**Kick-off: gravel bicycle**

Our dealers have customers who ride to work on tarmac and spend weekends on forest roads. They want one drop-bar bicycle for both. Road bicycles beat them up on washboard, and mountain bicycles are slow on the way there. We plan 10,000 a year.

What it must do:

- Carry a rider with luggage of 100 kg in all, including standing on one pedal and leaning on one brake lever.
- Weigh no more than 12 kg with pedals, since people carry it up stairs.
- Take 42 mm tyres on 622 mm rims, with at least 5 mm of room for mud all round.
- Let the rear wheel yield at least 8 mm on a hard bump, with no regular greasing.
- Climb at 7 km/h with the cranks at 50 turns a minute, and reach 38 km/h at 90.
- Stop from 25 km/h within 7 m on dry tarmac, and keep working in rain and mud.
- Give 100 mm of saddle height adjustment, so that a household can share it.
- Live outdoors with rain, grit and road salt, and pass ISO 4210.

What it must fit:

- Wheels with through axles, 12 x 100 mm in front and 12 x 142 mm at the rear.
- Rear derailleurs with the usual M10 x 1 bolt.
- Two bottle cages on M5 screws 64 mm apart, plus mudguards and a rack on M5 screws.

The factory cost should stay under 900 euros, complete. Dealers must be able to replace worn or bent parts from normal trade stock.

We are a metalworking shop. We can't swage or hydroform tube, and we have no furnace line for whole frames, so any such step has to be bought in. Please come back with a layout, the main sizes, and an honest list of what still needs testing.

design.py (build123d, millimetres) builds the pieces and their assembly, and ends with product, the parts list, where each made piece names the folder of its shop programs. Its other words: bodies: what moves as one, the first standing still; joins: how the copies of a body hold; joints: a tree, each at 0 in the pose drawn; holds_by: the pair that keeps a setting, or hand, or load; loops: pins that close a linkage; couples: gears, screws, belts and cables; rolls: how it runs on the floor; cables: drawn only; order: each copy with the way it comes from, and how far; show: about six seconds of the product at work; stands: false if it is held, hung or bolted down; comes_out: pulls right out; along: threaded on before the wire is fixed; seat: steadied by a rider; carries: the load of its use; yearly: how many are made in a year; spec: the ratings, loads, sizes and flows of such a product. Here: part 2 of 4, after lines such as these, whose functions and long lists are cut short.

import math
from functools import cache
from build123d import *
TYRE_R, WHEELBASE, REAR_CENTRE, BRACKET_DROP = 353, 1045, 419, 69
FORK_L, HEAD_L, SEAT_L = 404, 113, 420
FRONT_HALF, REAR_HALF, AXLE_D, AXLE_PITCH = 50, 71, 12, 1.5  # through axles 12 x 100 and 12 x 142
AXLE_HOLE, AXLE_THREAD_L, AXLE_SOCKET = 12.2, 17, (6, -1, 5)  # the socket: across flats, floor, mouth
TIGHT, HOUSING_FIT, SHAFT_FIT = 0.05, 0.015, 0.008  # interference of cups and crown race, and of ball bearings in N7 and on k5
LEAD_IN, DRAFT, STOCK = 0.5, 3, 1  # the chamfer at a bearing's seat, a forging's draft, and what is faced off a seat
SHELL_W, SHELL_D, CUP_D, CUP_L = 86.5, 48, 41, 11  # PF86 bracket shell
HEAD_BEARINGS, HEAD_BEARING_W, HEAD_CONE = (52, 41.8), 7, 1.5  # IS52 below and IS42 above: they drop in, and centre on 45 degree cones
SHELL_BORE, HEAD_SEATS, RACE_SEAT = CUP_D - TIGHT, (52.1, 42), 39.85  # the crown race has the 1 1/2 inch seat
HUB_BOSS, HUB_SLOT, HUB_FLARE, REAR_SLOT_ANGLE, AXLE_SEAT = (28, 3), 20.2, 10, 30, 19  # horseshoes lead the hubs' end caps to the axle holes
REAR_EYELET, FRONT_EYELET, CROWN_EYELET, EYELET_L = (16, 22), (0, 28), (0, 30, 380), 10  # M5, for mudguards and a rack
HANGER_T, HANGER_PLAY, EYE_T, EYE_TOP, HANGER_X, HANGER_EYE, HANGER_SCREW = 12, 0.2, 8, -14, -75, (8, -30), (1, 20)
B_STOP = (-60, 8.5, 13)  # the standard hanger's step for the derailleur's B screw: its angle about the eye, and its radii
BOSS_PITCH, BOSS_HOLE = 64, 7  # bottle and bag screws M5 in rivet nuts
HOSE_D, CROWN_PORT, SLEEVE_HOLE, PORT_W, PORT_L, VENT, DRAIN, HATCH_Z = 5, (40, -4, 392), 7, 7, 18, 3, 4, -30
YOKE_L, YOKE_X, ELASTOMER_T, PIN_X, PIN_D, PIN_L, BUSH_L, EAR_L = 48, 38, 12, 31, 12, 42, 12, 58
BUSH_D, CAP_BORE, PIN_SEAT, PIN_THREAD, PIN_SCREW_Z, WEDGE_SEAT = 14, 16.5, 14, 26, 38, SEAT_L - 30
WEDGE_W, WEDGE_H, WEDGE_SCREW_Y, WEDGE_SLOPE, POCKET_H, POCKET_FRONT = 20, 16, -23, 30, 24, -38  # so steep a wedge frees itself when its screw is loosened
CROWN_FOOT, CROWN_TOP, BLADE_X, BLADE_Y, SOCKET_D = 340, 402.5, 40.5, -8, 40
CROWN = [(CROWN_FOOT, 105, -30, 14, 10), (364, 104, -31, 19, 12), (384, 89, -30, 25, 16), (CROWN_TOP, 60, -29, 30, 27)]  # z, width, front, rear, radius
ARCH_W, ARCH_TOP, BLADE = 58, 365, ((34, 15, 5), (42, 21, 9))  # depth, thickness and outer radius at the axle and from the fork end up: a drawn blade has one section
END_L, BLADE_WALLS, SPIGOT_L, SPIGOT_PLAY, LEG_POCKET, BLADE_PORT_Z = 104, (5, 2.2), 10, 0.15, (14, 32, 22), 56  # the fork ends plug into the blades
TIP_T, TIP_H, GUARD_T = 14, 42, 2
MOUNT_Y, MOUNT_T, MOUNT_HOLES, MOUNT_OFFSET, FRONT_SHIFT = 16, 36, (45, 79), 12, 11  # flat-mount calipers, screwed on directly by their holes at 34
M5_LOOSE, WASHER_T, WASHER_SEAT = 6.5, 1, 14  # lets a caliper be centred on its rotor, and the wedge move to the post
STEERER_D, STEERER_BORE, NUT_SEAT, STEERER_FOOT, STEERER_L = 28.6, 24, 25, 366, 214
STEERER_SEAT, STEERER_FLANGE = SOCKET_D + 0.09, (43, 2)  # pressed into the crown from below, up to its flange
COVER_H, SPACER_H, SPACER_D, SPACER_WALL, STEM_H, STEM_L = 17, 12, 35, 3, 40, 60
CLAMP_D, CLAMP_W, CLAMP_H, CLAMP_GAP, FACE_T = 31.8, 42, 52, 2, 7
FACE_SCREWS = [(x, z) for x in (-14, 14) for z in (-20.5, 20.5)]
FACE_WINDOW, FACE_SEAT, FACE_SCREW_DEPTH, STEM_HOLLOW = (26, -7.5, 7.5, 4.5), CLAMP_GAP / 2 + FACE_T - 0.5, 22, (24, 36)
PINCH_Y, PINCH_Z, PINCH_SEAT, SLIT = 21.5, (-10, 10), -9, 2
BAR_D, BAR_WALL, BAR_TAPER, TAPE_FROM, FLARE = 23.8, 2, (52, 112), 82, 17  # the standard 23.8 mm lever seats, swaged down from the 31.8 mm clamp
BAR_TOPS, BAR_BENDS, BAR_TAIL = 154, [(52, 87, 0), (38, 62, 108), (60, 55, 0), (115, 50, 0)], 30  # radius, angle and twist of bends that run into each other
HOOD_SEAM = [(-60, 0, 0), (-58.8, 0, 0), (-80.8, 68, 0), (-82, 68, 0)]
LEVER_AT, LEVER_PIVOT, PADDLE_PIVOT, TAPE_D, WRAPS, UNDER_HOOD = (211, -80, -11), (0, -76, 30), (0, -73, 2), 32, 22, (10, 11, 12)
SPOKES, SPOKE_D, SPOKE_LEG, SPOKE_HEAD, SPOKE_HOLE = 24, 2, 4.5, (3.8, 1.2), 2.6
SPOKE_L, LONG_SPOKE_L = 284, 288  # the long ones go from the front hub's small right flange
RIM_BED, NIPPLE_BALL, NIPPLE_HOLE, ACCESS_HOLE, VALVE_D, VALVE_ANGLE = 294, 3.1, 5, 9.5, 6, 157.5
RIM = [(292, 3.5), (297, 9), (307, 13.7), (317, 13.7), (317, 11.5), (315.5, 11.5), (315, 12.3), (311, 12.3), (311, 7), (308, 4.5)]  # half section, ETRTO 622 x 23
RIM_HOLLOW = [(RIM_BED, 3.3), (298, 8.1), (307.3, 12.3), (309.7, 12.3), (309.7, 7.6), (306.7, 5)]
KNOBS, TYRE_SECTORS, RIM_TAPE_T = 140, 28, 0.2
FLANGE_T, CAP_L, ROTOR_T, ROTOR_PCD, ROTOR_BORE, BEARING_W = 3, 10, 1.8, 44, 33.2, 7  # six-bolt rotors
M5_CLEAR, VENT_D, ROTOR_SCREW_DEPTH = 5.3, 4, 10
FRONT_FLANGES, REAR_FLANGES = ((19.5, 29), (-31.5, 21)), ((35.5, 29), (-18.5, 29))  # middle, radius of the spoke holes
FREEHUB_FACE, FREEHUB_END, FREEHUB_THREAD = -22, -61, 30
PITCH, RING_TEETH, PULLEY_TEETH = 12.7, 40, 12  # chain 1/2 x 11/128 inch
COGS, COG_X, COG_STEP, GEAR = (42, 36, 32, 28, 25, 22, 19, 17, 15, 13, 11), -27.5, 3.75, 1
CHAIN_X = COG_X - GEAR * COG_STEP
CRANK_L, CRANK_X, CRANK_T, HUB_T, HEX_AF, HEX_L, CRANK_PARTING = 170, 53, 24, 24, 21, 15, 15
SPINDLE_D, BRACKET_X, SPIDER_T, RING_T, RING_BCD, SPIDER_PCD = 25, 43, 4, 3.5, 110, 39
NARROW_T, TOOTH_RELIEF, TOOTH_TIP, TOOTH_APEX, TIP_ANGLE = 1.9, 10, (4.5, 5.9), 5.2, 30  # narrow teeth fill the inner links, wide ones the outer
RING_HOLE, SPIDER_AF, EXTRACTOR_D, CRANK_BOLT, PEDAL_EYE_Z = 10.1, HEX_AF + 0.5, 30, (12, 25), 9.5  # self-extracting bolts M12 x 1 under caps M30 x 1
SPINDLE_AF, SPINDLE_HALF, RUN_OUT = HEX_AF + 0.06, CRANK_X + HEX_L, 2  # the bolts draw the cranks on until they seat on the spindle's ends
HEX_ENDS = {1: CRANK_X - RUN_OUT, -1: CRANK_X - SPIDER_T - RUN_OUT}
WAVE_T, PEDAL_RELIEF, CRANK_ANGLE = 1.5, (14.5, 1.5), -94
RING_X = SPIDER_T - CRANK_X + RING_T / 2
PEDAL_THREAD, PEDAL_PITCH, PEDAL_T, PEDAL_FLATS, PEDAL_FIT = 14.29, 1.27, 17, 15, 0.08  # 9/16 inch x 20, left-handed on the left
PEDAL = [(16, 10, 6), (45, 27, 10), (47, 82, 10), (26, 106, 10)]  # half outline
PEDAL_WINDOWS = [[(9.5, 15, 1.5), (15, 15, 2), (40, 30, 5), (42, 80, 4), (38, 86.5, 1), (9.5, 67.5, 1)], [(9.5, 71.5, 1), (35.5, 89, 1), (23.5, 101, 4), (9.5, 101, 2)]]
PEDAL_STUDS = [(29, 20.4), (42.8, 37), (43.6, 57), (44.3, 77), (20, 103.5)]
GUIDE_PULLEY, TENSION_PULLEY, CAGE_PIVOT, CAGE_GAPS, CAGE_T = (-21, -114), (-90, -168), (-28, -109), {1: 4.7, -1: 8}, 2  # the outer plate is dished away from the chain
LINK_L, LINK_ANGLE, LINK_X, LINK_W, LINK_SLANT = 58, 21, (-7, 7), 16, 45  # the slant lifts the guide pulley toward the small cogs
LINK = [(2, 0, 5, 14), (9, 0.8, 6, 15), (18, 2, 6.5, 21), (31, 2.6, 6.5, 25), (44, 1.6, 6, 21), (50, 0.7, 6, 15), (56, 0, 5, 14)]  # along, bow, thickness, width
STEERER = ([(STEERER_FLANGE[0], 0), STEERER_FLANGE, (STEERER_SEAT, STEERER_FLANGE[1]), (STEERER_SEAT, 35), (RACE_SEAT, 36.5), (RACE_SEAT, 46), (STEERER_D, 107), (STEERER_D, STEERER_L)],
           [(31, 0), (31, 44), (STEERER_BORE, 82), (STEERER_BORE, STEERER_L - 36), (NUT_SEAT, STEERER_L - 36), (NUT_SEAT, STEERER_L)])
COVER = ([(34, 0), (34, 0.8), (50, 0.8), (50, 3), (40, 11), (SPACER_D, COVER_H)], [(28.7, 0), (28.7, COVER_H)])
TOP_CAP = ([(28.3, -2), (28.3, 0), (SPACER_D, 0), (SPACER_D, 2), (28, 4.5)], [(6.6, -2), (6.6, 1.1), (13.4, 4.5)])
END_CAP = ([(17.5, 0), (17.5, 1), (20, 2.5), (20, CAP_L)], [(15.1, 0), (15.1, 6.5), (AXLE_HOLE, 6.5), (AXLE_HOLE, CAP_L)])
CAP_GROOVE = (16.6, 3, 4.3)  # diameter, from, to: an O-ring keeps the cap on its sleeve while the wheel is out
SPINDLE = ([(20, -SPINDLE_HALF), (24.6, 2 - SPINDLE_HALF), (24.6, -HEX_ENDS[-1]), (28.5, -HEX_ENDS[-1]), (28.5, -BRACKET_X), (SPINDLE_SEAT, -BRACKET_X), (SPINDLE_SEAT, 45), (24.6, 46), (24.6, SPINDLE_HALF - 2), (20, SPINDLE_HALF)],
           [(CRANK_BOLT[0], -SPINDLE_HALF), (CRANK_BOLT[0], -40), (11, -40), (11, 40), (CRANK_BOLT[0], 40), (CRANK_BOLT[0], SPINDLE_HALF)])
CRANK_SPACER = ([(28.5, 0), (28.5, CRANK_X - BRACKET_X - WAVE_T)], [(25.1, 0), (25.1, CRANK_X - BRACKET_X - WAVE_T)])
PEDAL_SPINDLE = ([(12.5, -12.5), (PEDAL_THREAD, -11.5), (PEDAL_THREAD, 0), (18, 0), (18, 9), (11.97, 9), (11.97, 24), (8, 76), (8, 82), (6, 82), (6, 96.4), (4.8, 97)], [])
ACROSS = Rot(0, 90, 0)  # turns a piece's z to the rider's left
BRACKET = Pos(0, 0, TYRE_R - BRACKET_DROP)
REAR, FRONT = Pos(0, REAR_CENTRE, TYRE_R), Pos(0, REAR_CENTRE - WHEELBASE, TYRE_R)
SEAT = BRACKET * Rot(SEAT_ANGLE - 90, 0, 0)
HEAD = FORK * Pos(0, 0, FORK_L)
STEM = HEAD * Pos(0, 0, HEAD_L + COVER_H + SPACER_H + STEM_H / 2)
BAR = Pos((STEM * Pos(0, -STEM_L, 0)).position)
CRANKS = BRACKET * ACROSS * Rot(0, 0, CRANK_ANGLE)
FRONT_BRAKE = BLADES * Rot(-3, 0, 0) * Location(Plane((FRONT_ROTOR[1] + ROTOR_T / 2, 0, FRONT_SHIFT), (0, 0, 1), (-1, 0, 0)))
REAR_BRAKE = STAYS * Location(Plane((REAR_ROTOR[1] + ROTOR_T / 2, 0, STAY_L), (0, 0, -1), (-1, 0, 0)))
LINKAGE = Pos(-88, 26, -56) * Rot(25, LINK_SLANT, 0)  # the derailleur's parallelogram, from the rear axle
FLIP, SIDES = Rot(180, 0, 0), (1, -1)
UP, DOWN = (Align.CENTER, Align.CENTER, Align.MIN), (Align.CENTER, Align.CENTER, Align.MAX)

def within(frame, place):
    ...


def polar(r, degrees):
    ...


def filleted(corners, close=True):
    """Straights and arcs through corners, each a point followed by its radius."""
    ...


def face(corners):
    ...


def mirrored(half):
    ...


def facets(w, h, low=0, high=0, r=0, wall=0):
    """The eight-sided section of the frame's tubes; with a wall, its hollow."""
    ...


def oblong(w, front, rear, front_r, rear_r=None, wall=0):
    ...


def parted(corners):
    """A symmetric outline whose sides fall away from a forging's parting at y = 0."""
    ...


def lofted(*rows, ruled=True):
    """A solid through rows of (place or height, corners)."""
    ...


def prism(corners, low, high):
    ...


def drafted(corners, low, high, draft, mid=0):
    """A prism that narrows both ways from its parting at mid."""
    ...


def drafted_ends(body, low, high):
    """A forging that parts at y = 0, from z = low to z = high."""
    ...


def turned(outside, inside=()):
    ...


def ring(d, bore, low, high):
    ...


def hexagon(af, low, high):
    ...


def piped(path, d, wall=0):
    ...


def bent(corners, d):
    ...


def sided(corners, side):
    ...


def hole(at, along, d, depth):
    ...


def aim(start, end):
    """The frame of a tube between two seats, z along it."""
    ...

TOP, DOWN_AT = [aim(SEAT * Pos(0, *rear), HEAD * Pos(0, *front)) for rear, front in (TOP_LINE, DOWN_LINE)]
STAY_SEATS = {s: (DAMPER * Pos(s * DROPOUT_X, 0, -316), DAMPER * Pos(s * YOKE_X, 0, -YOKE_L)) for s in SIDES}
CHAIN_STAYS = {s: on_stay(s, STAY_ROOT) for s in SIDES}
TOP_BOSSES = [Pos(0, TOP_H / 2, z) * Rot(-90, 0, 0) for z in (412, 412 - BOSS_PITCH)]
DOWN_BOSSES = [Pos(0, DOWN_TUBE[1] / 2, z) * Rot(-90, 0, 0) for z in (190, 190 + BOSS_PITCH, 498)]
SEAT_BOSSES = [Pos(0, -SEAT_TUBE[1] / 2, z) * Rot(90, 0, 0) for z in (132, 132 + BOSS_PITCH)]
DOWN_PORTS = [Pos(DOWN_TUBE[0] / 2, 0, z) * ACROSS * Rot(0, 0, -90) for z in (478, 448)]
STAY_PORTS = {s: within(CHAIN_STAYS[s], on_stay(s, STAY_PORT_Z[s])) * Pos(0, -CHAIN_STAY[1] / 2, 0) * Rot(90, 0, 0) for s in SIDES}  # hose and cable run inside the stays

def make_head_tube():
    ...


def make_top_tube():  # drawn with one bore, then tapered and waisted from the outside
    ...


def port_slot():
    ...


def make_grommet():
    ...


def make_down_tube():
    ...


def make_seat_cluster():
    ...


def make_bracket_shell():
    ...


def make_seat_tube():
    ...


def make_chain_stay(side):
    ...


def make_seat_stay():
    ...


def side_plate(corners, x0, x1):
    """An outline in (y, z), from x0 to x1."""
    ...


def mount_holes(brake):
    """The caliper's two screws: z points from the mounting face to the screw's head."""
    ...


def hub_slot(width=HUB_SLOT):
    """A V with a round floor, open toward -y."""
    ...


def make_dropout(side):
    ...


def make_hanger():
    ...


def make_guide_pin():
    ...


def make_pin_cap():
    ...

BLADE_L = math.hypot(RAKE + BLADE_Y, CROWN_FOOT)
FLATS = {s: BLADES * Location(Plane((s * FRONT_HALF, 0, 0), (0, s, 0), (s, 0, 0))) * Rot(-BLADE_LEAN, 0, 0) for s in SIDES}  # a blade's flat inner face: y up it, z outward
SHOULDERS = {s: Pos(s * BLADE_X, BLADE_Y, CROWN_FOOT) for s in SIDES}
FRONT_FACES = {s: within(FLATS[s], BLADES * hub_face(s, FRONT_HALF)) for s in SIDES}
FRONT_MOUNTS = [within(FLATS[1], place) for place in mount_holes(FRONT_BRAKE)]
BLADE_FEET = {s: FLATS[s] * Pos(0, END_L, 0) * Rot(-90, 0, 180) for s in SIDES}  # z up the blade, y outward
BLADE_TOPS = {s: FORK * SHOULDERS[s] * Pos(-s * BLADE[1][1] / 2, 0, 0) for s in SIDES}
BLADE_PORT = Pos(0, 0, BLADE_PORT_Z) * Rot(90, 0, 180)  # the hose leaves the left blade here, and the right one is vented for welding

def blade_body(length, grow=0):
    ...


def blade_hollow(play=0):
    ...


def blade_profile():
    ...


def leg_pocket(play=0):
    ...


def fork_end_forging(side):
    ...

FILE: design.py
def make_fork_end(side):
    with BuildPart() as end:
        add(fork_end_forging(side))
        split(bisect_by=Plane.XZ.offset(-END_L))
        add(prism(blade_hollow(SPIGOT_PLAY), 0, SPIGOT_L).moved(within(FLATS[side], BLADE_FEET[side])))
        with Locations(FRONT_FACES[side]):
            add([prism(hub_slot(), 0, 10), hole((0, 0, 1), (0, 0, -1), AXLE_HOLE if side > 0 else AXLE_D, 20)], mode=Mode.SUBTRACT)  # M12 x 1.5 on the right
        with Locations(FRONT_EYELET):
            Hole(2.5)
        if side > 0:
            add(hole((0, 0, -TIP_T), (0, 0, -1), AXLE_SEAT, 5).moved(FRONT_FACES[side]), mode=Mode.SUBTRACT)
            add(prism(oblong(80, -20, 20, 1), -10, 0).moved(FRONT_MOUNTS[0] * Pos((MOUNT_HOLES[1] - MOUNT_HOLES[0]) / 2, 0, 0)), mode=Mode.SUBTRACT)
            with Locations(*FRONT_MOUNTS):
                add([hole((0, 0, 0), (0, 0, 1), M5_LOOSE, MOUNT_T), hole((0, 0, MOUNT_T), (0, 0, 1), WASHER_SEAT, 10)], mode=Mode.SUBTRACT)
    return end.part


def make_blade(side):
    with BuildPart() as blade:
        extrude(blade_profile(), BLADE_L, dir=(0, 0, 1))
        split(bisect_by=Plane(within(BLADE_FEET[side], BLADE_TOPS[side])), keep=Keep.BOTTOM)
        with Locations(BLADE_PORT):
            add(port_slot() if side > 0 else hole((0, 0, 1), (0, 0, -1), VENT, 6), mode=Mode.SUBTRACT)
    return blade.part


def make_tip_guard():
    with BuildPart() as guard:
        add(blade_body(TIP_H, GUARD_T))
        add(blade_body(TIP_H + 1), mode=Mode.SUBTRACT)
        for at, d in (((0, -1), AXLE_SEAT + 1), (FRONT_EYELET, 6)):
            add(hole(at, (0, 0, 1), d, 30), mode=Mode.SUBTRACT)
    return guard.part


def crown_forging():
    rows = [(CROWN_FOOT - 4, *CROWN[0][1:]), *CROWN, (CROWN_TOP + 4, *CROWN[-1][1:])]
    with BuildPart() as body:
        add(drafted_ends(lofted(*[(z, parted(oblong(w, front, rear, r))) for z, w, front, rear, r in rows]), CROWN_FOOT - 3, CROWN_TOP + 3))
        add(drafted(oblong(ARCH_W, 250, ARCH_TOP, 1, 24), -50, 50, -DRAFT).moved(Rot(90, 0, 0)), mode=Mode.SUBTRACT)
        add(turned([(11, 0), (14, 12)]).moved(Pos(CROWN_EYELET) * Rot(90, 0, 0)))
    return body.part


def make_crown():
    with BuildPart() as crown:
        add(crown_forging())
        split(bisect_by=Plane.XY.offset(CROWN_FOOT))
        split(bisect_by=Plane.XY.offset(CROWN_TOP), keep=Keep.BOTTOM)
        Hole(SOCKET_D / 2, CROWN_TOP)
        add(hole((0, 0, STEERER_FOOT + STEERER_FLANGE[1]), (0, 0, -1), STEERER_FLANGE[0] + 1, 30), mode=Mode.SUBTRACT)
        with Locations(*SHOULDERS.values()):
            add(prism(leg_pocket(), 0, LEG_POCKET[2]), mode=Mode.SUBTRACT)
        add([hole((*CROWN_PORT[:2], CROWN_TOP), (0, 0, -1), SLEEVE_HOLE, 50), hole(CROWN_EYELET, (0, -1, 0), 5, EYELET_L + 1)], mode=Mode.SUBTRACT)
    return crown.part


def make_steerer():
    return turned(*STEERER)


# ---- Stem and handlebar

def make_headset_cover():
    return turned(*COVER)


def make_headset_spacer():
    return ring(SPACER_D, SPACER_D - 2 * SPACER_WALL, 0, SPACER_H)


def make_top_cap():
    return turned(*TOP_CAP)


def stem_forging():
    with BuildPart() as body:
        add(turned([(35, -STEM_H / 2), (37, 0), (35, STEM_H / 2)]))
        add(hole((0, 0, 0), (0, -1, 0), 33, STEM_L - 8))
        add(drafted(oblong(CLAMP_W + 2, -STEM_L - 1.5, -STEM_L + 18, 3, 8), -CLAMP_H / 2, CLAMP_H / 2, 3))
        add(drafted(oblong(25, 8, 29.5, 2, 5), -18, 18, 3))
    return body.part


def make_stem():
    with BuildPart() as stem:
        add(stem_forging())
        split(bisect_by=Plane.XZ.offset(STEM_L - CLAMP_GAP / 2), keep=Keep.BOTTOM)
        Hole(STEERER_D / 2)
        add(hole((-30, -STEM_L, 0), (1, 0, 0), CLAMP_D, 60), mode=Mode.SUBTRACT)
        add(hole((0, -STEM_L, 0), (0, 1, 0), *STEM_HOLLOW), mode=Mode.SUBTRACT)
        with Locations((0, 22, 0)):
            Box(SLIT, 20, 2 * STEM_H, mode=Mode.SUBTRACT)
        for z in PINCH_Z:
            for x, d, depth in ((-20, 9, 20 + PINCH_SEAT), (-20, 5.5, 20), (0, 5, 20)):
                add(hole((x, PINCH_Y, z), (1, 0, 0), d, depth), mode=Mode.SUBTRACT)
        for x, z in FACE_SCREWS:
            add(hole((x, -STEM_L, z), (0, 1, 0), 5, FACE_SCREW_DEPTH), mode=Mode.SUBTRACT)  # M5
    return stem.part


def faceplate_section():
    with BuildSketch() as section:
        Circle(CLAMP_D / 2 + 3.5)
        add(face(oblong(CLAMP_H, -5, CLAMP_GAP / 2 + FACE_T, 1, 2)))
        Circle(CLAMP_D / 2, mode=Mode.SUBTRACT)
        split(bisect_by=Plane.XZ.offset(-CLAMP_GAP / 2), keep=Keep.BOTTOM)
    return section.sketch


def make_faceplate():
    """z lies along the bar, y points forward."""
    with BuildPart() as plate:
        extrude(faceplate_section(), CLAMP_W / 2, both=True)
        add(prism(oblong(*FACE_WINDOW), -30, 0).moved(Rot(90, 0, 0)), mode=Mode.SUBTRACT)
        with Locations(*[Pos(z, 20, x) * Rot(-90, 0, 0) for x, z in FACE_SCREWS]):
            CounterBoreHole(2.75, 4.5, 20 - FACE_SEAT)
    return plate.part


def bar_line(side, start=0):
    """Half of the handlebar's centre line, from x = start to its end."""
    place = Pos(BAR_TOPS, 0, 0)
    edges = [Edge.make_line((start, 0, 0), place.position)]
    for r, angle, twist in BAR_BENDS:
        *_, place = points = [place * Rot(twist, 0, 0) * Pos(0, -r, 0) * Rot(0, 0, -angle * f) * Pos(0, r, 0) for f in (0, 0.5, 1)]
        edges.append(Edge.make_three_point_arc(*[p.position for p in points]))
    line = Wire([*edges, Edge.make_line(place.position, (place * Pos(BAR_TAIL, 0, 0)).position)])
    return line if side > 0 else line.mirror(Plane.YZ)


def bar_middle():
    return [(d, side * x) for side in (-1, 1) for d, x in list(zip((CLAMP_D, BAR_D), BAR_TAPER))[::side]]


def make_handlebar():
    with BuildPart() as bar:
        add(turned(bar_middle(), [(d - 2 * BAR_WALL, x) for d, x in bar_middle()]).moved(ACROSS))
        add([piped(bar_line(side, BAR_TAPER[1]), BAR_D, BAR_WALL) for side in SIDES])
    return bar.part


def lever_place(side):
    return Pos(side * LEVER_AT[0], *LEVER_AT[1:]) * Rot(0, -side * FLARE, 0) * Rot(0, 0, side * 10)


def bar_end(side):
    return Location(Plane(bar_line(side) @ 1, z_dir=bar_line(side) % 1))


@cache
def hood_body(inset=0):
    grip = [(20, 16, 4, 14), (6, 30, -16, 21), (-12, 33, -16, 28), (-34, 31, 0, 36), (-56, 32, 8, 46), (-74, 31, 14, 56), (-88, 22, 26, 54)]  # y, width, bottom, top
    horn = [(36, 30, -88, -48), (54, 29, -92, -57), (70, 27, -92, -62), (82, 23, -89, -64), (88, 13, -83, -70)]  # z, width, front, rear
    with BuildPart() as hood:
        add(lofted(*[(Pos(0, y, 0) * Rot(90, 0, 0), oblong(w, low, high, 0.42 * min(w, high - low), wall=inset)) for y, w, low, high in grip], ruled=False))
        add(lofted(*[(z, oblong(w - 2, front, rear, 0.35 * w, wall=inset)) for z, w, front, rear in horn], ruled=False))
    return hood.part


def make_hood(side):
    with BuildPart() as hood:
        add(hood_body())
        add(side_plate(HOOD_SEAM, -20, 20) - hood_body(0.8), mode=Mode.SUBTRACT)  # where the rubber cover ends
        with Locations((0, LEVER_PIVOT[1] - 4, LEVER_PIVOT[2] + 10)):
            Box(15, 40, 50, align=DOWN, mode=Mode.SUBTRACT)  # slot for the blade
        with Locations(Pos(LEVER_PIVOT) * ACROSS):
            add(turned([(7, -16.5), (8, -15.5), (8, -10), (5, -10), (5, 10), (8, 10), (8, 15.5), (7, 16.5)]))  # the blade's pin and its heads
        add(hole((0, -2, -2), (0, 1, 1), BAR_D + 2, 6))  # band clamp
        add(piped(bar_line(side), BAR_D).moved(lever_place(side).inverse()), mode=Mode.SUBTRACT)
    return hood.part

def make_lever_blade(side):
    rows = [(7, 0, -4, 14, 16), (-12, 0, -7, 14, 20), (-40, 2, -9, 15, 15), (-70, 6, -10, 14, 10), (-95, 11, -14, 12, 8), (-108, 14, -21, 9, 6)]  # z, x, y, width, depth
    with BuildPart() as blade:
        add(lofted(*[(Pos(side * x, y, z), oblong(w, -d / 2, d / 2, 2.5)) for z, x, y, w, d in rows]))
        Cylinder(2.55, 20, rotation=(0, 90, 0), mode=Mode.SUBTRACT)
        if side < 0:
            add(hole(Vector(PADDLE_PIVOT) - Vector(LEVER_PIVOT), (0, -1, 0), 4, 10).moved(Pos(0, 5, 0)))  # the paddle's pin
    return blade.part


def make_paddle():
    with BuildPart() as paddle:
        add(side_plate([(-1, 4, 1), (-3, -30, 8), (-4, -62, 5), (19, -58, 8), (18, -32, 8), (6, -20, 8), (5, 4, 2)], -7, -3))
        add(hole((0, 5, 0), (0, -1, 0), 11, 6))
        add(hole((0, 6, 0), (0, -1, 0), 4.1, 8), mode=Mode.SUBTRACT)
    return paddle.part


def make_tape(side):  # the laps of its helix are drawn as rings
    path = bar_line(side, TAPE_FROM)
    with BuildPart() as tape:
        add(piped(path, TAPE_D, (TAPE_D - BAR_D) / 2))
        add(turned(bar_middle()).moved(ACROSS), mode=Mode.SUBTRACT)
        with Locations(*[Plane(path @ (k / WRAPS), z_dir=path % (k / WRAPS)) for k in range(1, WRAPS) if k not in UNDER_HOOD]):
            add(ring(TAPE_D + 2, TAPE_D - 1.4, -0.7, 0.7), mode=Mode.SUBTRACT)
        add(hood_body().moved(lever_place(side)), mode=Mode.SUBTRACT)
    return tape.part


def make_bar_plug():
    return turned([(BAR_D - 2 * BAR_WALL - 1, -16), (BAR_D - 2 * BAR_WALL + 0.04, -14), (BAR_D - 2 * BAR_WALL + 0.04, 0), (29, 0), (28, 2), (20, 3)])

def make_bell():
    with BuildPart() as bell:
        add(ring(CLAMP_D + 4, CLAMP_D, -5, 5).moved(ACROSS))
        add(turned([(8, 16.5), (8, 22), (32, 22), (31, 26), (25, 31), (12, 34)]))
        add(prism([(2, 0, 0), (-9, 27, 0), (-13, 27, 0), (-2, 0, 0)], 18.5, 20.5))
        add(turned([(12, 17), (12, 25), (8, 27)]).moved(Pos(-11, 27, 0)))  # striker
    return bell.part


# ---- Wheels

def rim_section():
    return [[(r, z) for z, r in mirrored([(z, r) for r, z in half])] for half in (RIM, RIM_HOLLOW)]


def rim_holes():
    """Radial holes as (angle, z, diameter, from radius, to radius); those for fitting the nipples are staggered in line with the spokes."""
    spokes = [(360 * k / SPOKES, *rest) for k in range(SPOKES) for rest in ((-1.5 * (-1) ** k, ACCESS_HOLE, 303, 313), (0, NIPPLE_HOLE, 289, 298))]
    return [*spokes, (VALVE_ANGLE, 0, VALVE_D + 0.2, 289, 313)]


def make_rim():
    outline, hollow = rim_section()
    with BuildPart() as rim:
        with BuildSketch(Plane.XZ):
            Polygon(*outline[::-1], align=None)
            Polygon(*hollow[::-1], align=None, mode=Mode.SUBTRACT)
        revolve(axis=Axis.Z)
        add([hole((*polar(low, a), z), polar(1, a), d, high - low) for a, z, d, low, high in rim_holes()], mode=Mode.SUBTRACT)
    return rim.part


def make_rim_tape():  # seals the nipples' holes
    bed = [(r, z) for z, r in mirrored([(RIM[4][1], RIM[7][0]), *[(z, r) for r, z in RIM[8:]]])]
    with BuildPart() as tape:
        with BuildSketch(Plane.XZ):
            Polygon(*bed, *[(r + RIM_TAPE_T, z) for r, z in bed[::-1]], align=None)
        revolve(axis=Axis.Z)
        add(hole((*polar(RIM_BED, VALVE_ANGLE), 0), polar(1, VALVE_ANGLE), VALVE_D, 20), mode=Mode.SUBTRACT)
    return tape.part


def make_tyre():  # its casing is drawn in facets
    (hook, z), seat, crown, bead = RIM[4], RIM[7][0] + RIM_TAPE_T, TYRE_R - 2.5, 3.5
    casing = (z**2 + (crown - hook) ** 2) / 2 / (crown - hook)
    wall, liner = [[(crown - casing + r, w) for a in angles for r, w in [polar(casing + grow, a)]] for grow, angles in ((0.7, (-112, -81, -49, -16, 16, 49, 81, 112)), (-2, (100, 60, 20, -20, -60, -100)))]
    with BuildPart() as sector:
        with BuildSketch(Plane.XZ):
            Polygon((seat, -z), (hook + 0.1, -z), *wall, (hook + 0.1, z), (seat, z), (seat, z - bead), (hook + 1, z - bead), *liner, (hook + 1, bead - z), (seat, bead - z), align=None)
        revolve(axis=Axis.Z, revolution_arc=360 / TYRE_SECTORS)
        with Locations(*[Rot(0, 0, (k + 0.25 + row % 2 / 2) * 360 / KNOBS) * Pos(crown - casing, 0, 0) * Rot(0, 32.5 * row, 0) * Pos(casing + 0.75, 0, 0)
                         for k in range(KNOBS // TYRE_SECTORS) for row in range(-2, 3)]):
            Box(3.5, 7, 7.5)
    return Compound([sector.part.solid().moved(Rot(0, 0, 360 * k / TYRE_SECTORS)) for k in range(TYRE_SECTORS)])


def make_valve():  # the nut draws its rubber foot onto the rim tape; passage and core are inside it
    foot = -RIM[-1][0] - RIM_TAPE_T
    return turned([(8, foot - 2), (8, foot), (VALVE_D, foot), (VALVE_D, -262), (3.5, -256)])


def spoke_holes(flanges):
    """Each hole of a hub, with the angle of its nipple and the way that its spoke's head faces."""
    return [(Vector(*polar(r, a), z), a + 60 * way, way) for n, (z, r) in enumerate(flanges) for k in range(SPOKES // 2) for a, way in [((2 * k + n) * 360 / SPOKES, (-1) ** k)]]


def lacing(flanges):
    """The places of spokes and nipples, laced two-cross."""
    places = []
    for eye, angle, way in spoke_holes(flanges):
        ball, elbow = Vector(polar(RIM_BED + math.sqrt(NIPPLE_BALL**2 - NIPPLE_HOLE**2 / 4), angle)), eye
        for _ in range(4):
            shaft = (ball - elbow).normalized()
            leg = (Vector(0, 0, way) - shaft * shaft.Z * way).normalized()
            elbow = eye - leg * (SPOKE_LEG - (FLANGE_T + SPOKE_HEAD[0] * abs(shaft.Z)) / 2 / abs(leg.Z))
        places.append((Location(Plane(elbow, leg, shaft)), Location(Plane(ball, leg, -shaft))))
    return places


def spoke_line(length):
    return [(SPOKE_LEG + SPOKE_HEAD[1], 0, 0, 0), (0, 0, 0, 2), (0, 0, length, 0)]


def make_spoke(length):
    with BuildPart() as spoke:
        add(bent(spoke_line(length), SPOKE_D))
        add(hole((SPOKE_LEG, 0, 0), (1, 0, 0), *SPOKE_HEAD))
    return spoke.part


def make_nipple():
    with BuildPart() as nipple:
        Sphere(NIPPLE_BALL, arc_size1=-20)
        Cylinder(1.8, 14, align=UP)
        Hole(SPOKE_D / 2, 30)
    return nipple.part


ROTOR_SCREWS = [polar(ROTOR_PCD / 2, 60 * k) for k in range(6)]


def make_hub(profile, flanges, seat):
    with BuildPart() as hub:
        add(turned(*profile))
        with Locations(*[eye for eye, _, _ in spoke_holes(flanges)]):
            Cylinder(SPOKE_HOLE / 2, FLANGE_T, mode=Mode.SUBTRACT)
        with Locations(*[(x, y, seat) for x, y in ROTOR_SCREWS]):
            Hole(2.5, ROTOR_SCREW_DEPTH)  # M5
    return hub.part


def make_hub_sleeve(profile):
    return turned(*profile)


def make_end_cap():
    with BuildPart() as cap:
        add(turned(*END_CAP))
        add(ring(CAP_GROOVE[0], AXLE_D, *CAP_GROOVE[1:]), mode=Mode.SUBTRACT)
    return cap.part


def make_axle(profile):
    with BuildPart() as axle:
        add(turned(*profile))
        add(hexagon(*AXLE_SOCKET), mode=Mode.SUBTRACT)
    return axle.part


def rotor_cuts(d):
    """Six windows between swept arms, and the cooling holes in the track."""
    r = d / 2 - 16
    window = [(29, 8, 2), (29, 44, 2), (r, 84, 2), (r + 1, 71, 40), (r + 1, 57, 40), (r + 1, 44, 40), (r, 31, 2)]
    return [[(*polar(at, a + 60 * k), f) for at, a, f in window] for k in range(6)], [polar(d / 2 - 6 - 3.5 * (k % 2), 10 * k) for k in range(36)]


def make_rotor(d):
    windows, holes = rotor_cuts(d)
    with BuildPart() as rotor:
        with BuildSketch():
            Circle(d / 2)
            Circle(ROTOR_BORE / 2, mode=Mode.SUBTRACT)
            add([face(w[::-1]) for w in windows], mode=Mode.SUBTRACT)
            with Locations(*holes):
                Circle(VENT_D / 2, mode=Mode.SUBTRACT)
            with Locations(*ROTOR_SCREWS):
                Circle(M5_CLEAR / 2, mode=Mode.SUBTRACT)
        extrude(amount=ROTOR_T)
    return rotor.part


PAD_AT = (64, 33)


def make_caliper():
    """The rotor turns about z at the origin; -z is outboard."""
    with BuildPart() as caliper:
        add(prism([(50, 17, 3), (90, 17, 3), (94, 32, 8), (80, 56, 10), (60, 66, 6), (47, 46, 12)], -14, 14))
        fillet(caliper.edges().filter_by(Plane.XY), 2.5)
        add(prism([(38, MOUNT_Y, 1), (87, MOUNT_Y, 1), (87, 28, 3), (38, 28, 5)], -MOUNT_OFFSET - 6, -MOUNT_OFFSET + 6))
        add(hole((*PAD_AT, -17), (0, 0, 1), 22, 32.5))  # piston housings
        Cylinder(85, 9.6, mode=Mode.SUBTRACT)
        with Locations(*mount_holes(Location())):
            Cylinder(2.5, 10.5, align=DOWN, mode=Mode.SUBTRACT)  # M5
    return caliper.part


def make_brake_pad():
    return prism(oblong(13, -14, 14, 3), ROTOR_T / 2 + 0.3, 4.8)


# ---- Drive

def pitch_r(teeth):
    return PITCH / 2 / math.sin(math.pi / teeth)


def sprocket(teeth, tip=(3.2, 5.5)):
    """The outline of a sprocket with a roller's seat on +x."""
    r, step = pitch_r(teeth), 360 / teeth
    corners = [(r + tip[0], -tip[1], 0), (r - 4, -2.9, 3.8), (r - 4, 2.9, 3.8), (r + tip[0], tip[1], 0)]
    return [(*tuple(Vector(x, y).rotate(Axis.Z, k * step))[:2], f) for k in range(teeth) for x, y, f in corners]


@cache
def chain_line():
    """The chain's pins, and for each wheel the angle of a pin that lies on it."""
    wheels = [(BRACKET.position + (RING_X, 0, 0), RING_TEETH, 1), (REAR.position + (CHAIN_X, 0, 0), COGS[GEAR], 1),
              (REAR.position + (CHAIN_X, *GUIDE_PULLEY), PULLEY_TEETH, -1), (REAR.position + (CHAIN_X, *TENSION_PULLEY), PULLEY_TEETH, 1)]
    on = lambda wheel, a: wheel[0] + (0, *polar(wheel[2] * pitch_r(wheel[1]), a))
    normals = []
    for (a, n, s), (b, m, t) in zip(wheels, wheels[1:] + wheels[:1]):
        y, z = (b - a).Y, (b - a).Z
        normals.append(math.degrees(math.atan2(z, y) + math.acos((s * pitch_r(n) - t * pitch_r(m)) / math.hypot(y, z))))
    runs = []  # length in pitches, and the point at a fraction of it
    for k, wheel in enumerate(wheels):
        wrap, a, b = (normals[k - 1] - normals[k]) * wheel[2] % 360, on(wheel, normals[k]), on(wheels[(k + 1) % 4], normals[k])
        runs += [(wrap * wheel[1] / 360, lambda f, w=wheel, start=normals[k - 1], wrap=wrap: on(w, start - w[2] * wrap * f)), ((b - a).length / PITCH, lambda f, a=a, b=b: a + (b - a) * f)]
    total = sum(length for length, _ in runs)
    links, pins, phases = 2 * round(total / 2), [], []
    done = -(((normals[-1] + 90 - CRANK_ANGLE) * RING_TEETH / 360 + 1) % 2)  # the inner links lie on the narrow teeth
    for k, (length, point) in enumerate(runs):
        here = [point((n * total / links - done) / length) for n in range(links) if done <= n * total / links < done + length]
        if k % 2 == 0:
            arm = here[len(here) // 2] - wheels[k // 2][0]
            phases.append(math.degrees(math.atan2(arm.Y, -arm.Z)))
        pins, done = pins + here, done + length
    return pins, phases, total


def make_chain():  # plates and rollers are drawn in facets
    pins, links = chain_line()[0], []
    for gap in (2.3, 4.1):  # an inner link with its rollers, and an outer link
        with BuildPart() as link:
            for z in (-gap / 2 - 0.8, gap / 2):
                add(prism([(x, y, 0) for x, y, _ in facets(PITCH + 8, 8)], z, z + 0.8))
            with Locations((PITCH / 2, 0), (-PITCH / 2, 0)):
                add(hexagon(6 if gap < 3 else 3, -gap / 2, gap / 2))
                if gap < 3:
                    add(hexagon(4, -3, 3), mode=Mode.SUBTRACT)
        links.append(link.part.solid())
    ways = [(q - p).normalized() for p, q in zip(pins, pins[1:] + pins[:1])]
    return Compound([links[k % 2].moved(Location(Plane(p + way * PITCH / 2, way, Vector(1, 0, 0) - way * way.X))) for k, (p, way) in enumerate(zip(pins, ways))])


def splines(grow):
    """The nine splines of a standard 11-speed freehub."""
    return [(*polar(r + grow, 40 * k + a), 0) for k in range(9) for r, a in ((16.1, 0), (16.1, 20), (17.3, 21), (17.3, 39))]


def make_cassette():
    cogs = []
    for k, teeth in enumerate(COGS):
        holes = [Wire.make_circle(4.5, Plane(polar(pitch_r(teeth) - 12, 720 * n / teeth))) for n in range(teeth // 2) if teeth >= 28]
        cog = Face(filleted([(x, y, 0) for x, y, _ in sprocket(teeth)]), holes)
        cogs.append(Solid.extrude(cog.moved(Pos(0, 0, COG_X - k * COG_STEP - 0.8)), (0, 0, 1.6)))
    with BuildPart() as cassette:
        add([*cogs, hole((0, 0, COG_X), (0, 0, -1), 36, COG_STEP * (len(COGS) - 1))])
        add(prism(splines(0.05), -70, 0), mode=Mode.SUBTRACT)
    return cassette.part


CASSETTE_END = COG_X - COG_STEP * (len(COGS) - 1) - 0.8


def make_freehub_core():  # its ratchet and pawls are inside the unit
    return turned([(28, FREEHUB_END), (28, FREEHUB_FACE - 1.5), (38, FREEHUB_FACE - 1.5), (38, FREEHUB_FACE), (FREEHUB_THREAD, FREEHUB_FACE), (FREEHUB_THREAD, FREEHUB_FACE + 11)],
                  [(24 - HOUSING_FIT, FREEHUB_END), (24 - HOUSING_FIT, FREEHUB_END + 10), (21, FREEHUB_END + 10), (21, FREEHUB_FACE + 11)])


def make_freehub_body():
    with BuildPart() as body:
        add([prism(splines(0), CASSETTE_END + 0.5, COG_X + 0.8), hole((0, 0, COG_X + 0.8), (0, 0, 1), 38, 3.1)])
        Hole(14.05, 100)
        add(hole((0, 0, FREEHUB_END - 0.5), (0, 0, -1), 30.5, 10), mode=Mode.SUBTRACT)
    return body.part


def make_lockring():
    return turned([(38, -1.2), (38, 0), (30.5, 0), (30.5, 4)], [(23, -1.2), (23, 4)])


def make_pulley():
    with BuildPart() as pulley:
        add([prism(sprocket(PULLEY_TEETH), -0.9, 0.9), hole((0, 0, -4.4), (0, 0, 1), 16, 8.8)])
        Hole(2.55)
    return pulley.part


def with_links(body, place):
    """Adds the rounded jaw and the two pins that take the ends of the links, which leave toward -y."""
    rows = ((-6, 19, 19, 4), (-1, 26, 23, 6), (6, 26, 23, 8), (12, 19, 18, 8), (15, 9, 9, 4))  # y, width, height, radius
    with BuildPart() as jaw:
        add([*body, lofted(*[(place * Pos(0, y, 0) * Rot(90, 0, 0), oblong(w, -h / 2, h / 2, r)) for y, w, h, r in rows], ruled=False)])
        add(prism([(15, 4.5, 1), (-15, 4.5, 1), (-30, -24, 1), (30, -24, 1)], -LINK_W / 2, LINK_W / 2).moved(place), mode=Mode.SUBTRACT)
        add([turned([(4, -12.5), (6, -11.8), (6, -9), (4, -9), (4, 9), (6, 9), (6, 11.8), (4, 12.5)]).moved(place * Pos(x, 0, 0)) for x in LINK_X])
    return jaw.part


CABLE_STOP = Pos(-95, 40, -33) * Rot(-25, 0, 0)  # z points up the shift cable's casing


def make_derailleur_base():
    x, (angle, *radii) = HANGER_X - EYE_T, B_STOP
    arm = ((-24, 13, 10, 12), (-31, 19, 14, 30), (-41, 27, 14, 32), (-51, 34, 12, 20), (-57, 36, 7, 9))  # z, y, thickness, depth
    with BuildPart() as base:
        add(turned([(10, -7.5), (10, 0), (21, 0), (23, 3), (23, 10), (20, 14.5), (14, 15), (13, 16.5)]).moved(Pos(x, *HANGER_EYE) * Rot(0, -90, 0)))
        add(lofted(*[(Pos(x - 8, y, z), oblong(t, -d / 2, d / 2, 0.4 * t)) for z, y, t, d in arm], ruled=False))
        add(hexagon(5, 12, 17).moved(Pos(x, *HANGER_EYE) * Rot(0, -90, 0)), mode=Mode.SUBTRACT)
        add(turned([(8, -10), (9, 0), (7, 1), (11, 3), (11, 9), (7, 12)]).moved(CABLE_STOP))  # barrel adjuster
        add([turned([(4, 0), (4, 8), (6, 8), (6, 10.5)]).moved(Pos(x - 10, y, z) * Rot(0, -90, 0)) for y, z in ((25, -43), (31, -49))])  # limit screws
        with Locations(Pos(x + EYE_T / 2, *HANGER_EYE) * Rot(angle, 0, 0) * Pos(0, sum(radii) / 2, 0)):
            add([hole((3, 0, 11), (-1, 0, 0), 8, 14), turned([(3, 0), (4, 0.5), (4, 17), (7, 17), (7, 20)])])  # the B screw in its lug, its tip on the hanger's step
    return with_links([base.part], LINKAGE)


def make_link():
    with BuildPart() as link:
        add(lofted(*[(Pos(-bow, -y, 0) * Rot(90, 0, 0), oblong(t, -w / 2, w / 2, 2.2)) for y, bow, t, w in LINK], ruled=False))
        with Locations((0, 0), (0, -LINK_L)):
            Cylinder(3.6, LINK_W - 0.2)
            Hole(2.04)
        add(side_plate(oblong(20, -4, 4, 3.9), -8, 8).moved(Pos(0, -31, 0)), mode=Mode.SUBTRACT)
    return link.part


def make_derailleur_knuckle():  # the cage's spring and clutch are inside it
    barrel = Pos(CHAIN_X - CAGE_GAPS[-1] - CAGE_T - 0.1, *CAGE_PIVOT) * Rot(0, -90, 0)
    with BuildPart() as body:
        add(turned([(24, 0), (28, 4), (28, 22), (26, 27), (21, 30.5), (12, 32)]).moved(barrel))
        add(turned([(9, 3), (11, 5), (11, 24), (7, 25), (7, 28)]).moved(barrel * Pos(3, -15, 0)))  # cage lock
        add(turned([(8.1, 0), (8.1, 20)]).moved(barrel), mode=Mode.SUBTRACT)
    return with_links([body.part], LINKAGE * Pos(polar(LINK_L, LINK_ANGLE - 90)) * Rot(0, 0, 180))


def cage_plate(head, guard):
    """From the guide pulley at the origin along x: a round head, a slotted neck, and a spoked guard over the tension pulley."""
    length = math.dist(GUIDE_PULLEY, TENSION_PULLEY)
    with BuildSketch() as plate:
        Circle(head)
        with Locations((length, 0)):
            Circle(guard)
        with Locations((length / 2, 0)):
            Rectangle(length, 13)
        fillet(plate.vertices().filter_by(lambda v: abs(abs(v.Y) - 6.5) < 0.01), 14)
        with Locations(((length + head - guard) / 2, 0)):
            SlotOverall(length - head - guard + 6, 5, mode=Mode.SUBTRACT)
        add([face([(*polar(r, a + 72 * k), 2) for r, a in ((11, -18), (guard - 4, -27), (guard - 3, 0), (guard - 4, 27), (11, 18))]).moved(Pos(length, 0)) for k in range(5)], mode=Mode.SUBTRACT)
    return plate.sketch


def make_derailleur_cage():
    place = Location(Plane((CHAIN_X, *GUIDE_PULLEY), Vector(0, *TENSION_PULLEY) - Vector(0, *GUIDE_PULLEY), (1, 0, 0)))
    outer, inner = -CAGE_GAPS[-1], CAGE_GAPS[1]
    with BuildPart() as cage:
        for z, head, guard in ((outer - CAGE_T, 17, 29), (inner, 22, 26)):
            extrude(cage_plate(head, guard).moved(place * Pos(0, 0, z)), CAGE_T, dir=(1, 0, 0))
        with Locations(*[Pos(CHAIN_X, *at) * ACROSS for at in (GUIDE_PULLEY, TENSION_PULLEY)]):
            add(turned([(16, outer), (13, -4.6), (5, -4.6), (5, inner + CAGE_T), (9, inner + CAGE_T), (7, inner + CAGE_T + 1)]))
        add(turned([(8, outer - 21), (8, outer - CAGE_T), (22, outer - CAGE_T), (22, outer)]).moved(Pos(CHAIN_X, *CAGE_PIVOT) * ACROSS))
    return cage.part


RING_R = pitch_r(RING_TEETH)
NARROW_TEETH = [360 * (k + 0.5) / RING_TEETH for k in range(0, RING_TEETH, 2)]


def make_chainring():
    apex = 2 * (RING_R + TOOTH_APEX)
    faces = apex - RING_T / math.tan(math.radians(TIP_ANGLE))
    with BuildPart() as wheel:
        with BuildSketch():
            add(face(sprocket(RING_TEETH, TOOTH_TIP)))
            add(face(RING_WINDOW), mode=Mode.SUBTRACT)
            with Locations(*RING_BOLTS):
                Circle(RING_HOLE / 2, mode=Mode.SUBTRACT)
        extrude(amount=RING_T)
        add(turned([(faces, 0), (apex, RING_T / 2), (faces, RING_T)]), mode=Mode.INTERSECT)  # points the teeth
        with BuildSketch(Plane.XY, Plane.XY.offset((RING_T + NARROW_T) / 2)):
            with PolarLocations(math.sqrt(RING_R**2 - PITCH**2 / 4), len(NARROW_TEETH), NARROW_TEETH[0]):
                SlotCenterToCenter(PITCH, TOOTH_RELIEF, rotation=90)  # room for an inner link's plates
        extrude(amount=(RING_T - NARROW_T) / 2, mode=Mode.SUBTRACT)
    return wheel.part


RING_BOLTS = [polar(RING_BCD / 2, 45 + 90 * k) for k in range(4)]
RING_WINDOW = [(*polar(r, a + 90 * k), f) for k in range(4) for r, a, f in ((69, 15, 30), (69, 31, 5), (45, 33, 6), (45, 57, 6), (69, 59, 5), (69, 75, 30), (69, 90, 30))]
SPIDER = [(*polar(r, a + 90 * k), f) for k in range(4) for r, a, f in ((30, 0, 14), (65, 35, 7), (65, 55, 7))]
SPIDER_SCREWS = [polar(SPIDER_PCD / 2, 45 + 90 * k) for k in range(4)]


def make_spider():
    with BuildPart() as spider:
        add(prism(SPIDER, 0, SPIDER_T))
        add(hexagon(SPIDER_AF, 0, SPIDER_T), mode=Mode.SUBTRACT)
        for points, d in ((RING_BOLTS, RING_HOLE), (SPIDER_SCREWS, M5_CLEAR)):
            with Locations(*points):
                Hole(d / 2)
    return spider.part

def crank_forging():
    with BuildPart() as crank:
        add(turned([(48.5, 0), (50.5, 1.5), (52, CRANK_PARTING), (51, HUB_T - 1.5), (47, HUB_T)]))
        add(drafted([(0, -19, 3), (CRANK_L, -11, 3), (CRANK_L, 11, 3), (0, 19, 3)], 10, 21.5, 15, CRANK_PARTING))
        add(turned([(25, PEDAL_EYE_Z), (28, 11), (29, CRANK_PARTING), (27.5, CRANK_T - 1.5), (25, CRANK_T)]).moved(Pos(CRANK_L, 0, 0)))
    return crank.part


def make_crank(side):
    with BuildPart() as crank:
        add(crank_forging())
        add([hexagon(HEX_AF, 0, HEX_L), hole((CRANK_L, 0, 0), (0, 0, 1), PEDAL_THREAD, 30)], mode=Mode.SUBTRACT)
        add(turned([(EXTRACTOR_D - 1, HEX_L), (EXTRACTOR_D - 1, HEX_L + 2), (EXTRACTOR_D, HEX_L + 2), (EXTRACTOR_D, HUB_T)]), mode=Mode.SUBTRACT)
        add(hole((CRANK_L, 0, CRANK_T), (0, 0, -1), *PEDAL_RELIEF), mode=Mode.SUBTRACT)  # clears the end of the pedal's thread
        if side < 0:
            add([hole(at, (0, 0, 1), 5, 12) for at in SPIDER_SCREWS], mode=Mode.SUBTRACT)  # M5
    return crank.part

def make_spindle():
    with BuildPart() as spindle:
        add(turned(*SPINDLE))
        for side, z in HEX_ENDS.items():
            with Locations(*[Rot(90 - 90 * side, 0, 60 * k) for k in range(6)]):
                add(side_plate([(SPINDLE_AF / 2, z, RUN_OUT), (20, z, 0), (20, 70, 0), (SPINDLE_AF / 2, 70, 0)], -15, 15), mode=Mode.SUBTRACT)
    return spindle.part


def make_crank_spacer():
    return turned(*CRANK_SPACER)


def make_pedal_spindle():
    with BuildPart() as spindle:
        add(turned(*PEDAL_SPINDLE))
        with Locations(*[(s * (PEDAL_FLATS / 2 + 5), 0, 4.5) for s in SIDES]):
            Box(10, 20, 9, mode=Mode.SUBTRACT)
    return spindle.part


def pedal_moulding():
    """The spindle lies along y."""
    with BuildPart() as body:
        add(drafted(mirrored(PEDAL), -PEDAL_T / 2, PEDAL_T / 2, 1.5))
        add([drafted(sided(w, s)[::s], -PEDAL_T / 2, PEDAL_T / 2, -1.5) for w in PEDAL_WINDOWS for s in SIDES], mode=Mode.SUBTRACT)
        with Locations(*[Rot(0, turn, 0) * Pos(s * x, y, PEDAL_T / 2) for turn in (0, 180) for s in SIDES for x, y in PEDAL_STUDS]):
            Cone(1.5, 1, 2, align=UP)  # grip studs
    bores = [turned([(14 - TIGHT, -10), (14 - TIGHT, 21), (13.1, 21), (12, 82)]), turned([(13 - PEDAL_FIT, 82), (13 - PEDAL_FIT, 87), (13.4, 87), (14, 130)])]
    return body.part, [bore.moved(Rot(-90, 0, 0)) for bore in bores]


def make_pedal():
    body, cores = pedal_moulding()
    with BuildPart() as pedal:
        add(body)
        add(cores, mode=Mode.SUBTRACT)
    return pedal.part


# ---- Standard parts

def make_screw(d, length, head, height, key, button=False):
    with BuildPart() as screw:
        add(turned([(d, -length), (d, 0), (head, 0), *([(head, 0.4), (0.85 * head, 0.5 * height), (0.5 * head, height)] if button else [(head, height - 0.5), (head - 0.8, height)])]))
        add(hexagon(key, height / 3, height), mode=Mode.SUBTRACT)
    return screw.part


def make_countersunk(d, length):
    with BuildPart() as screw:
        add(turned([(d, -length), (d, -0.62 * d), (2.24 * d, 0)]))
        add(hexagon(0.64 * d, -0.45 * d, 0), mode=Mode.SUBTRACT)
    return screw.part


def make_steerer_nut():
    return turned([(NUT_SEAT + 0.09, -35), (NUT_SEAT + 0.09, 0), (28, 0), (28, 1)], [(6, -35), (6, 1)])


def make_lock_nut():
    with BuildPart() as nut:
        add([hexagon(8, 0, 5), hole((0, 0, 5), (0, 0, 1), 7.8, 1.5)])
        Hole(3)
    return nut.part


def bearing(bore, d, width):
    """Inner and outer ring."""
    split_d = bore + 0.32 * (d - bore)
    return ring(split_d, bore, 0, width), ring(d, split_d + 0.2, 0, width)


def headset_bearing(end, bore, seat):
    """Inner and outer ring, z into the head tube; the inner one has a cone of this bore at its mouth."""
    d, w, c = HEAD_BEARINGS[end], HEAD_BEARING_W, HEAD_CONE
    return turned([(d - 6, 0), (d - 6, w)], [(seat, 0), (bore, c), (bore, w)]), turned([(d, 0), (d, w - c), (d - 2 * c, w)], [(d - 5.8, 0), (d - 5.8, w)])


def copies(name, first, last=None):
    return [f"{name}-{k}" for k in range(first, (last or first) + 1)]


def way(place, axis=(0, 0, 1)):
    return list(Plane(place).from_local_coords(axis) - place.position)


def at(place, x=0, y=0, z=0):
    return list((place * Pos(x, y, z)).position)


CHAIN_PHASES = chain_line()[1]
WHEELS = (FRONT * ACROSS, REAR * ACROSS)
LACING = [(wheel * spoke, wheel * nipple) for wheel, flanges in zip(WHEELS, (FRONT_FLANGES, REAR_FLANGES)) for spoke, nipple in lacing(flanges)]
OUTWARD = {1: Location(), -1: FLIP}
CRANK_AT = {1: CRANKS * Rot(0, 0, 180) * Pos(0, 0, CRANK_X), -1: CRANKS * FLIP * Pos(0, 0, CRANK_X)}
PEDAL_AT = {s: Pos((CRANK_AT[s] * Pos(CRANK_L, 0, CRANK_T)).position) * Location(Plane((0, 0, 0), (0, s, 0), (s, 0, 0))) for s in SIDES}
LEVERS = {s: BAR * lever_place(s) for s in SIDES}
CASSETTE = WHEELS[1] * Rot(0, 0, CHAIN_PHASES[1])
PULLEYS = [REAR * Pos(CHAIN_X, *centre) * ACROSS * Rot(0, 0, phase) for centre, phase in zip((GUIDE_PULLEY, TENSION_PULLEY), CHAIN_PHASES[2:])]
BOSSES = [frame * boss for frame, bosses in ((TOP, TOP_BOSSES), (DOWN_AT, DOWN_BOSSES), (SEAT, SEAT_BOSSES)) for boss in bosses]
HUB_BEARINGS = [WHEELS[0] * Pos(0, 0, FRONT_HALF - CAP_L - BEARING_W), WHEELS[0] * Pos(0, 0, CAP_L - FRONT_HALF), WHEELS[1] * Pos(0, 0, REAR_HALF - CAP_L - BEARING_W)]
BRAKES = (FRONT_BRAKE, REAR_BRAKE)
KNUCKLE = REAR * LINKAGE * Pos(polar(LINK_L, LINK_ANGLE - 90))
PORTS = [*[DOWN_AT * port for port in DOWN_PORTS], BLADE_FEET[1] * BLADE_PORT, *[CHAIN_STAYS[s] * STAY_PORTS[s] for s in SIDES]]
END_CAPS = [wheel * OUTWARD[s] * Pos(0, 0, half - CAP_L) for wheel, half in zip(WHEELS, (FRONT_HALF, REAR_HALF)) for s in SIDES]
LONG_SPOKES = range(SPOKES // 2, SPOKES)
BAR_CLAMP = STEM * Pos(0, -STEM_L, 0) * ACROSS
CALIPER_SEATS = [place * Pos(0, 0, MOUNT_T) for brake in BRAKES for place in mount_holes(brake)]
WEDGE_SCREW = SEAT * Pos(0, WEDGE_SCREW_Y, WEDGE_SEAT) * FLIP
VALVES = [wheel * Rot(0, 0, VALVE_ANGLE) * Rot(0, -90, 0) for wheel in WHEELS]

if __name__ == "__main__":
    rim, tyre, valve, spoke, nipple, end_cap = make_rim(), make_tyre(), make_valve(), make_spoke(SPOKE_L), make_nipple(), make_end_cap()
    seat_stay, pin_cap, guide_pin, bush, tip_guard = make_seat_stay(), make_pin_cap(), make_guide_pin(), ring(BUSH_D, PIN_D, 0, BUSH_L), make_tip_guard()
    pedal, pedal_spindle, pedal_bush, pedal_nut = make_pedal(), make_pedal_spindle(), ring(14, 12, 0, 10), make_lock_nut()
    caliper, brake_pad, pulley, bar_plug = make_caliper(), make_brake_pad(), make_pulley(), make_bar_plug()
    hub_inner, hub_outer = bearing(15, 28, BEARING_W)
    freehub_inner, freehub_outer = bearing(15, 24, 5)
    pedal_inner, pedal_outer = bearing(6, 13, 5)
    bracket_inner = ring(29, SPINDLE_D, BRACKET_X - BEARING_W, BRACKET_X)
    bracket_cup = turned([(CUP_D, SHELL_W / 2 - CUP_L), (CUP_D, SHELL_W / 2), (44, SHELL_W / 2), (44, SHELL_W / 2 + 1)],
                         [(26, SHELL_W / 2 - CUP_L), *[(d, BRACKET_X - BEARING_W - 0.1) for d in (26, 29.2)], (29.2, SHELL_W / 2 + 1)])
    rivet_nut = turned([(BOSS_HOLE, -12), (BOSS_HOLE, 0), (10, 0), (10, 1)], [(5, -12), (5, -6.5), (5.6, -6.5), (5.6, 1)])
    ring_nut = turned([(12, -1), (12, 0), (10, 0), (10, 6)], [(8, -1), (8, 6)])
    button = {length: make_screw(5, length, 9.5, 2.75, 3, True) for length in (10, 12, 16)}
    crank_bolt, ring_bolt = make_screw(*CRANK_BOLT, 26, 4, 8), make_screw(8, 7, 12, 1.8, 5)
    extractor_cap = turned([(EXTRACTOR_D, -4.7), (EXTRACTOR_D, 0), (33, 0), (32, 1)], [(13, -4.7), (13, 1)]) - [hole((x, 0, 1), (0, 0, -1), 2.5, 3) for x in (-11, 11)]
    lower_race, lower_ring = headset_bearing(0, 40, 40 + 2 * HEAD_CONE)
    upper_race, upper_ring = headset_bearing(1, STEERER_D, STEERER_D)
    crown_race = turned([(45.5, CROWN_TOP - FORK_L), (45.5, -0.3), (43.6, -0.3), (40.2, 1.4)], [(RACE_SEAT - TIGHT, CROWN_TOP - FORK_L), (RACE_SEAT - TIGHT, 1.4)])
    long_spoke, o_ring = make_spoke(LONG_SPOKE_L), Solid.make_torus(8, 0.5)
    m5 = {length: make_screw(5, length, 8.5, 5, 4) for length in (20, 25, 45, 60)}
    m6, valve_nut, link = make_screw(6, 35, 10, 6, 5), ring(9, VALVE_D, -291.95, -289), make_link()
    rim_tape, grommet, washer, pedal_cap = make_rim_tape(), make_grommet(), ring(10, 5.3, 0, WASHER_T), turned([(14, -7), (14, 0), (15.5, 0), (15, 1)])
    assembly = Compound(children=[
        SEAT * make_bracket_shell(),  # Bracket shell-1
        SEAT * make_seat_tube(),  # Seat tube-1
        SEAT * make_seat_cluster(),  # Seat cluster-1
        HEAD * make_head_tube(),  # Head tube-1
        TOP * make_top_tube(),  # Top tube-1
        DOWN_AT * make_down_tube(),  # Down tube-1
        CHAIN_STAYS[1] * make_chain_stay(1),  # Left chain stay-1
        CHAIN_STAYS[-1] * make_chain_stay(-1),  # Right chain stay-1
        *[aim(*STAY_SEATS[s]) * Rot(0, 0, 90 - 90 * s) * seat_stay for s in SIDES],  # Seat stay
        REAR * make_dropout(1),  # Left dropout-1
        REAR * make_dropout(-1),  # Right dropout-1
        REAR * Location(Plane.YZ.offset(HANGER_X - HANGER_T)) * make_hanger(),  # Hanger-1
        REAR * Pos(-REAR_HALF, *HANGER_SCREW) * ACROSS * make_countersunk(4, 12),  # Hanger screw-1
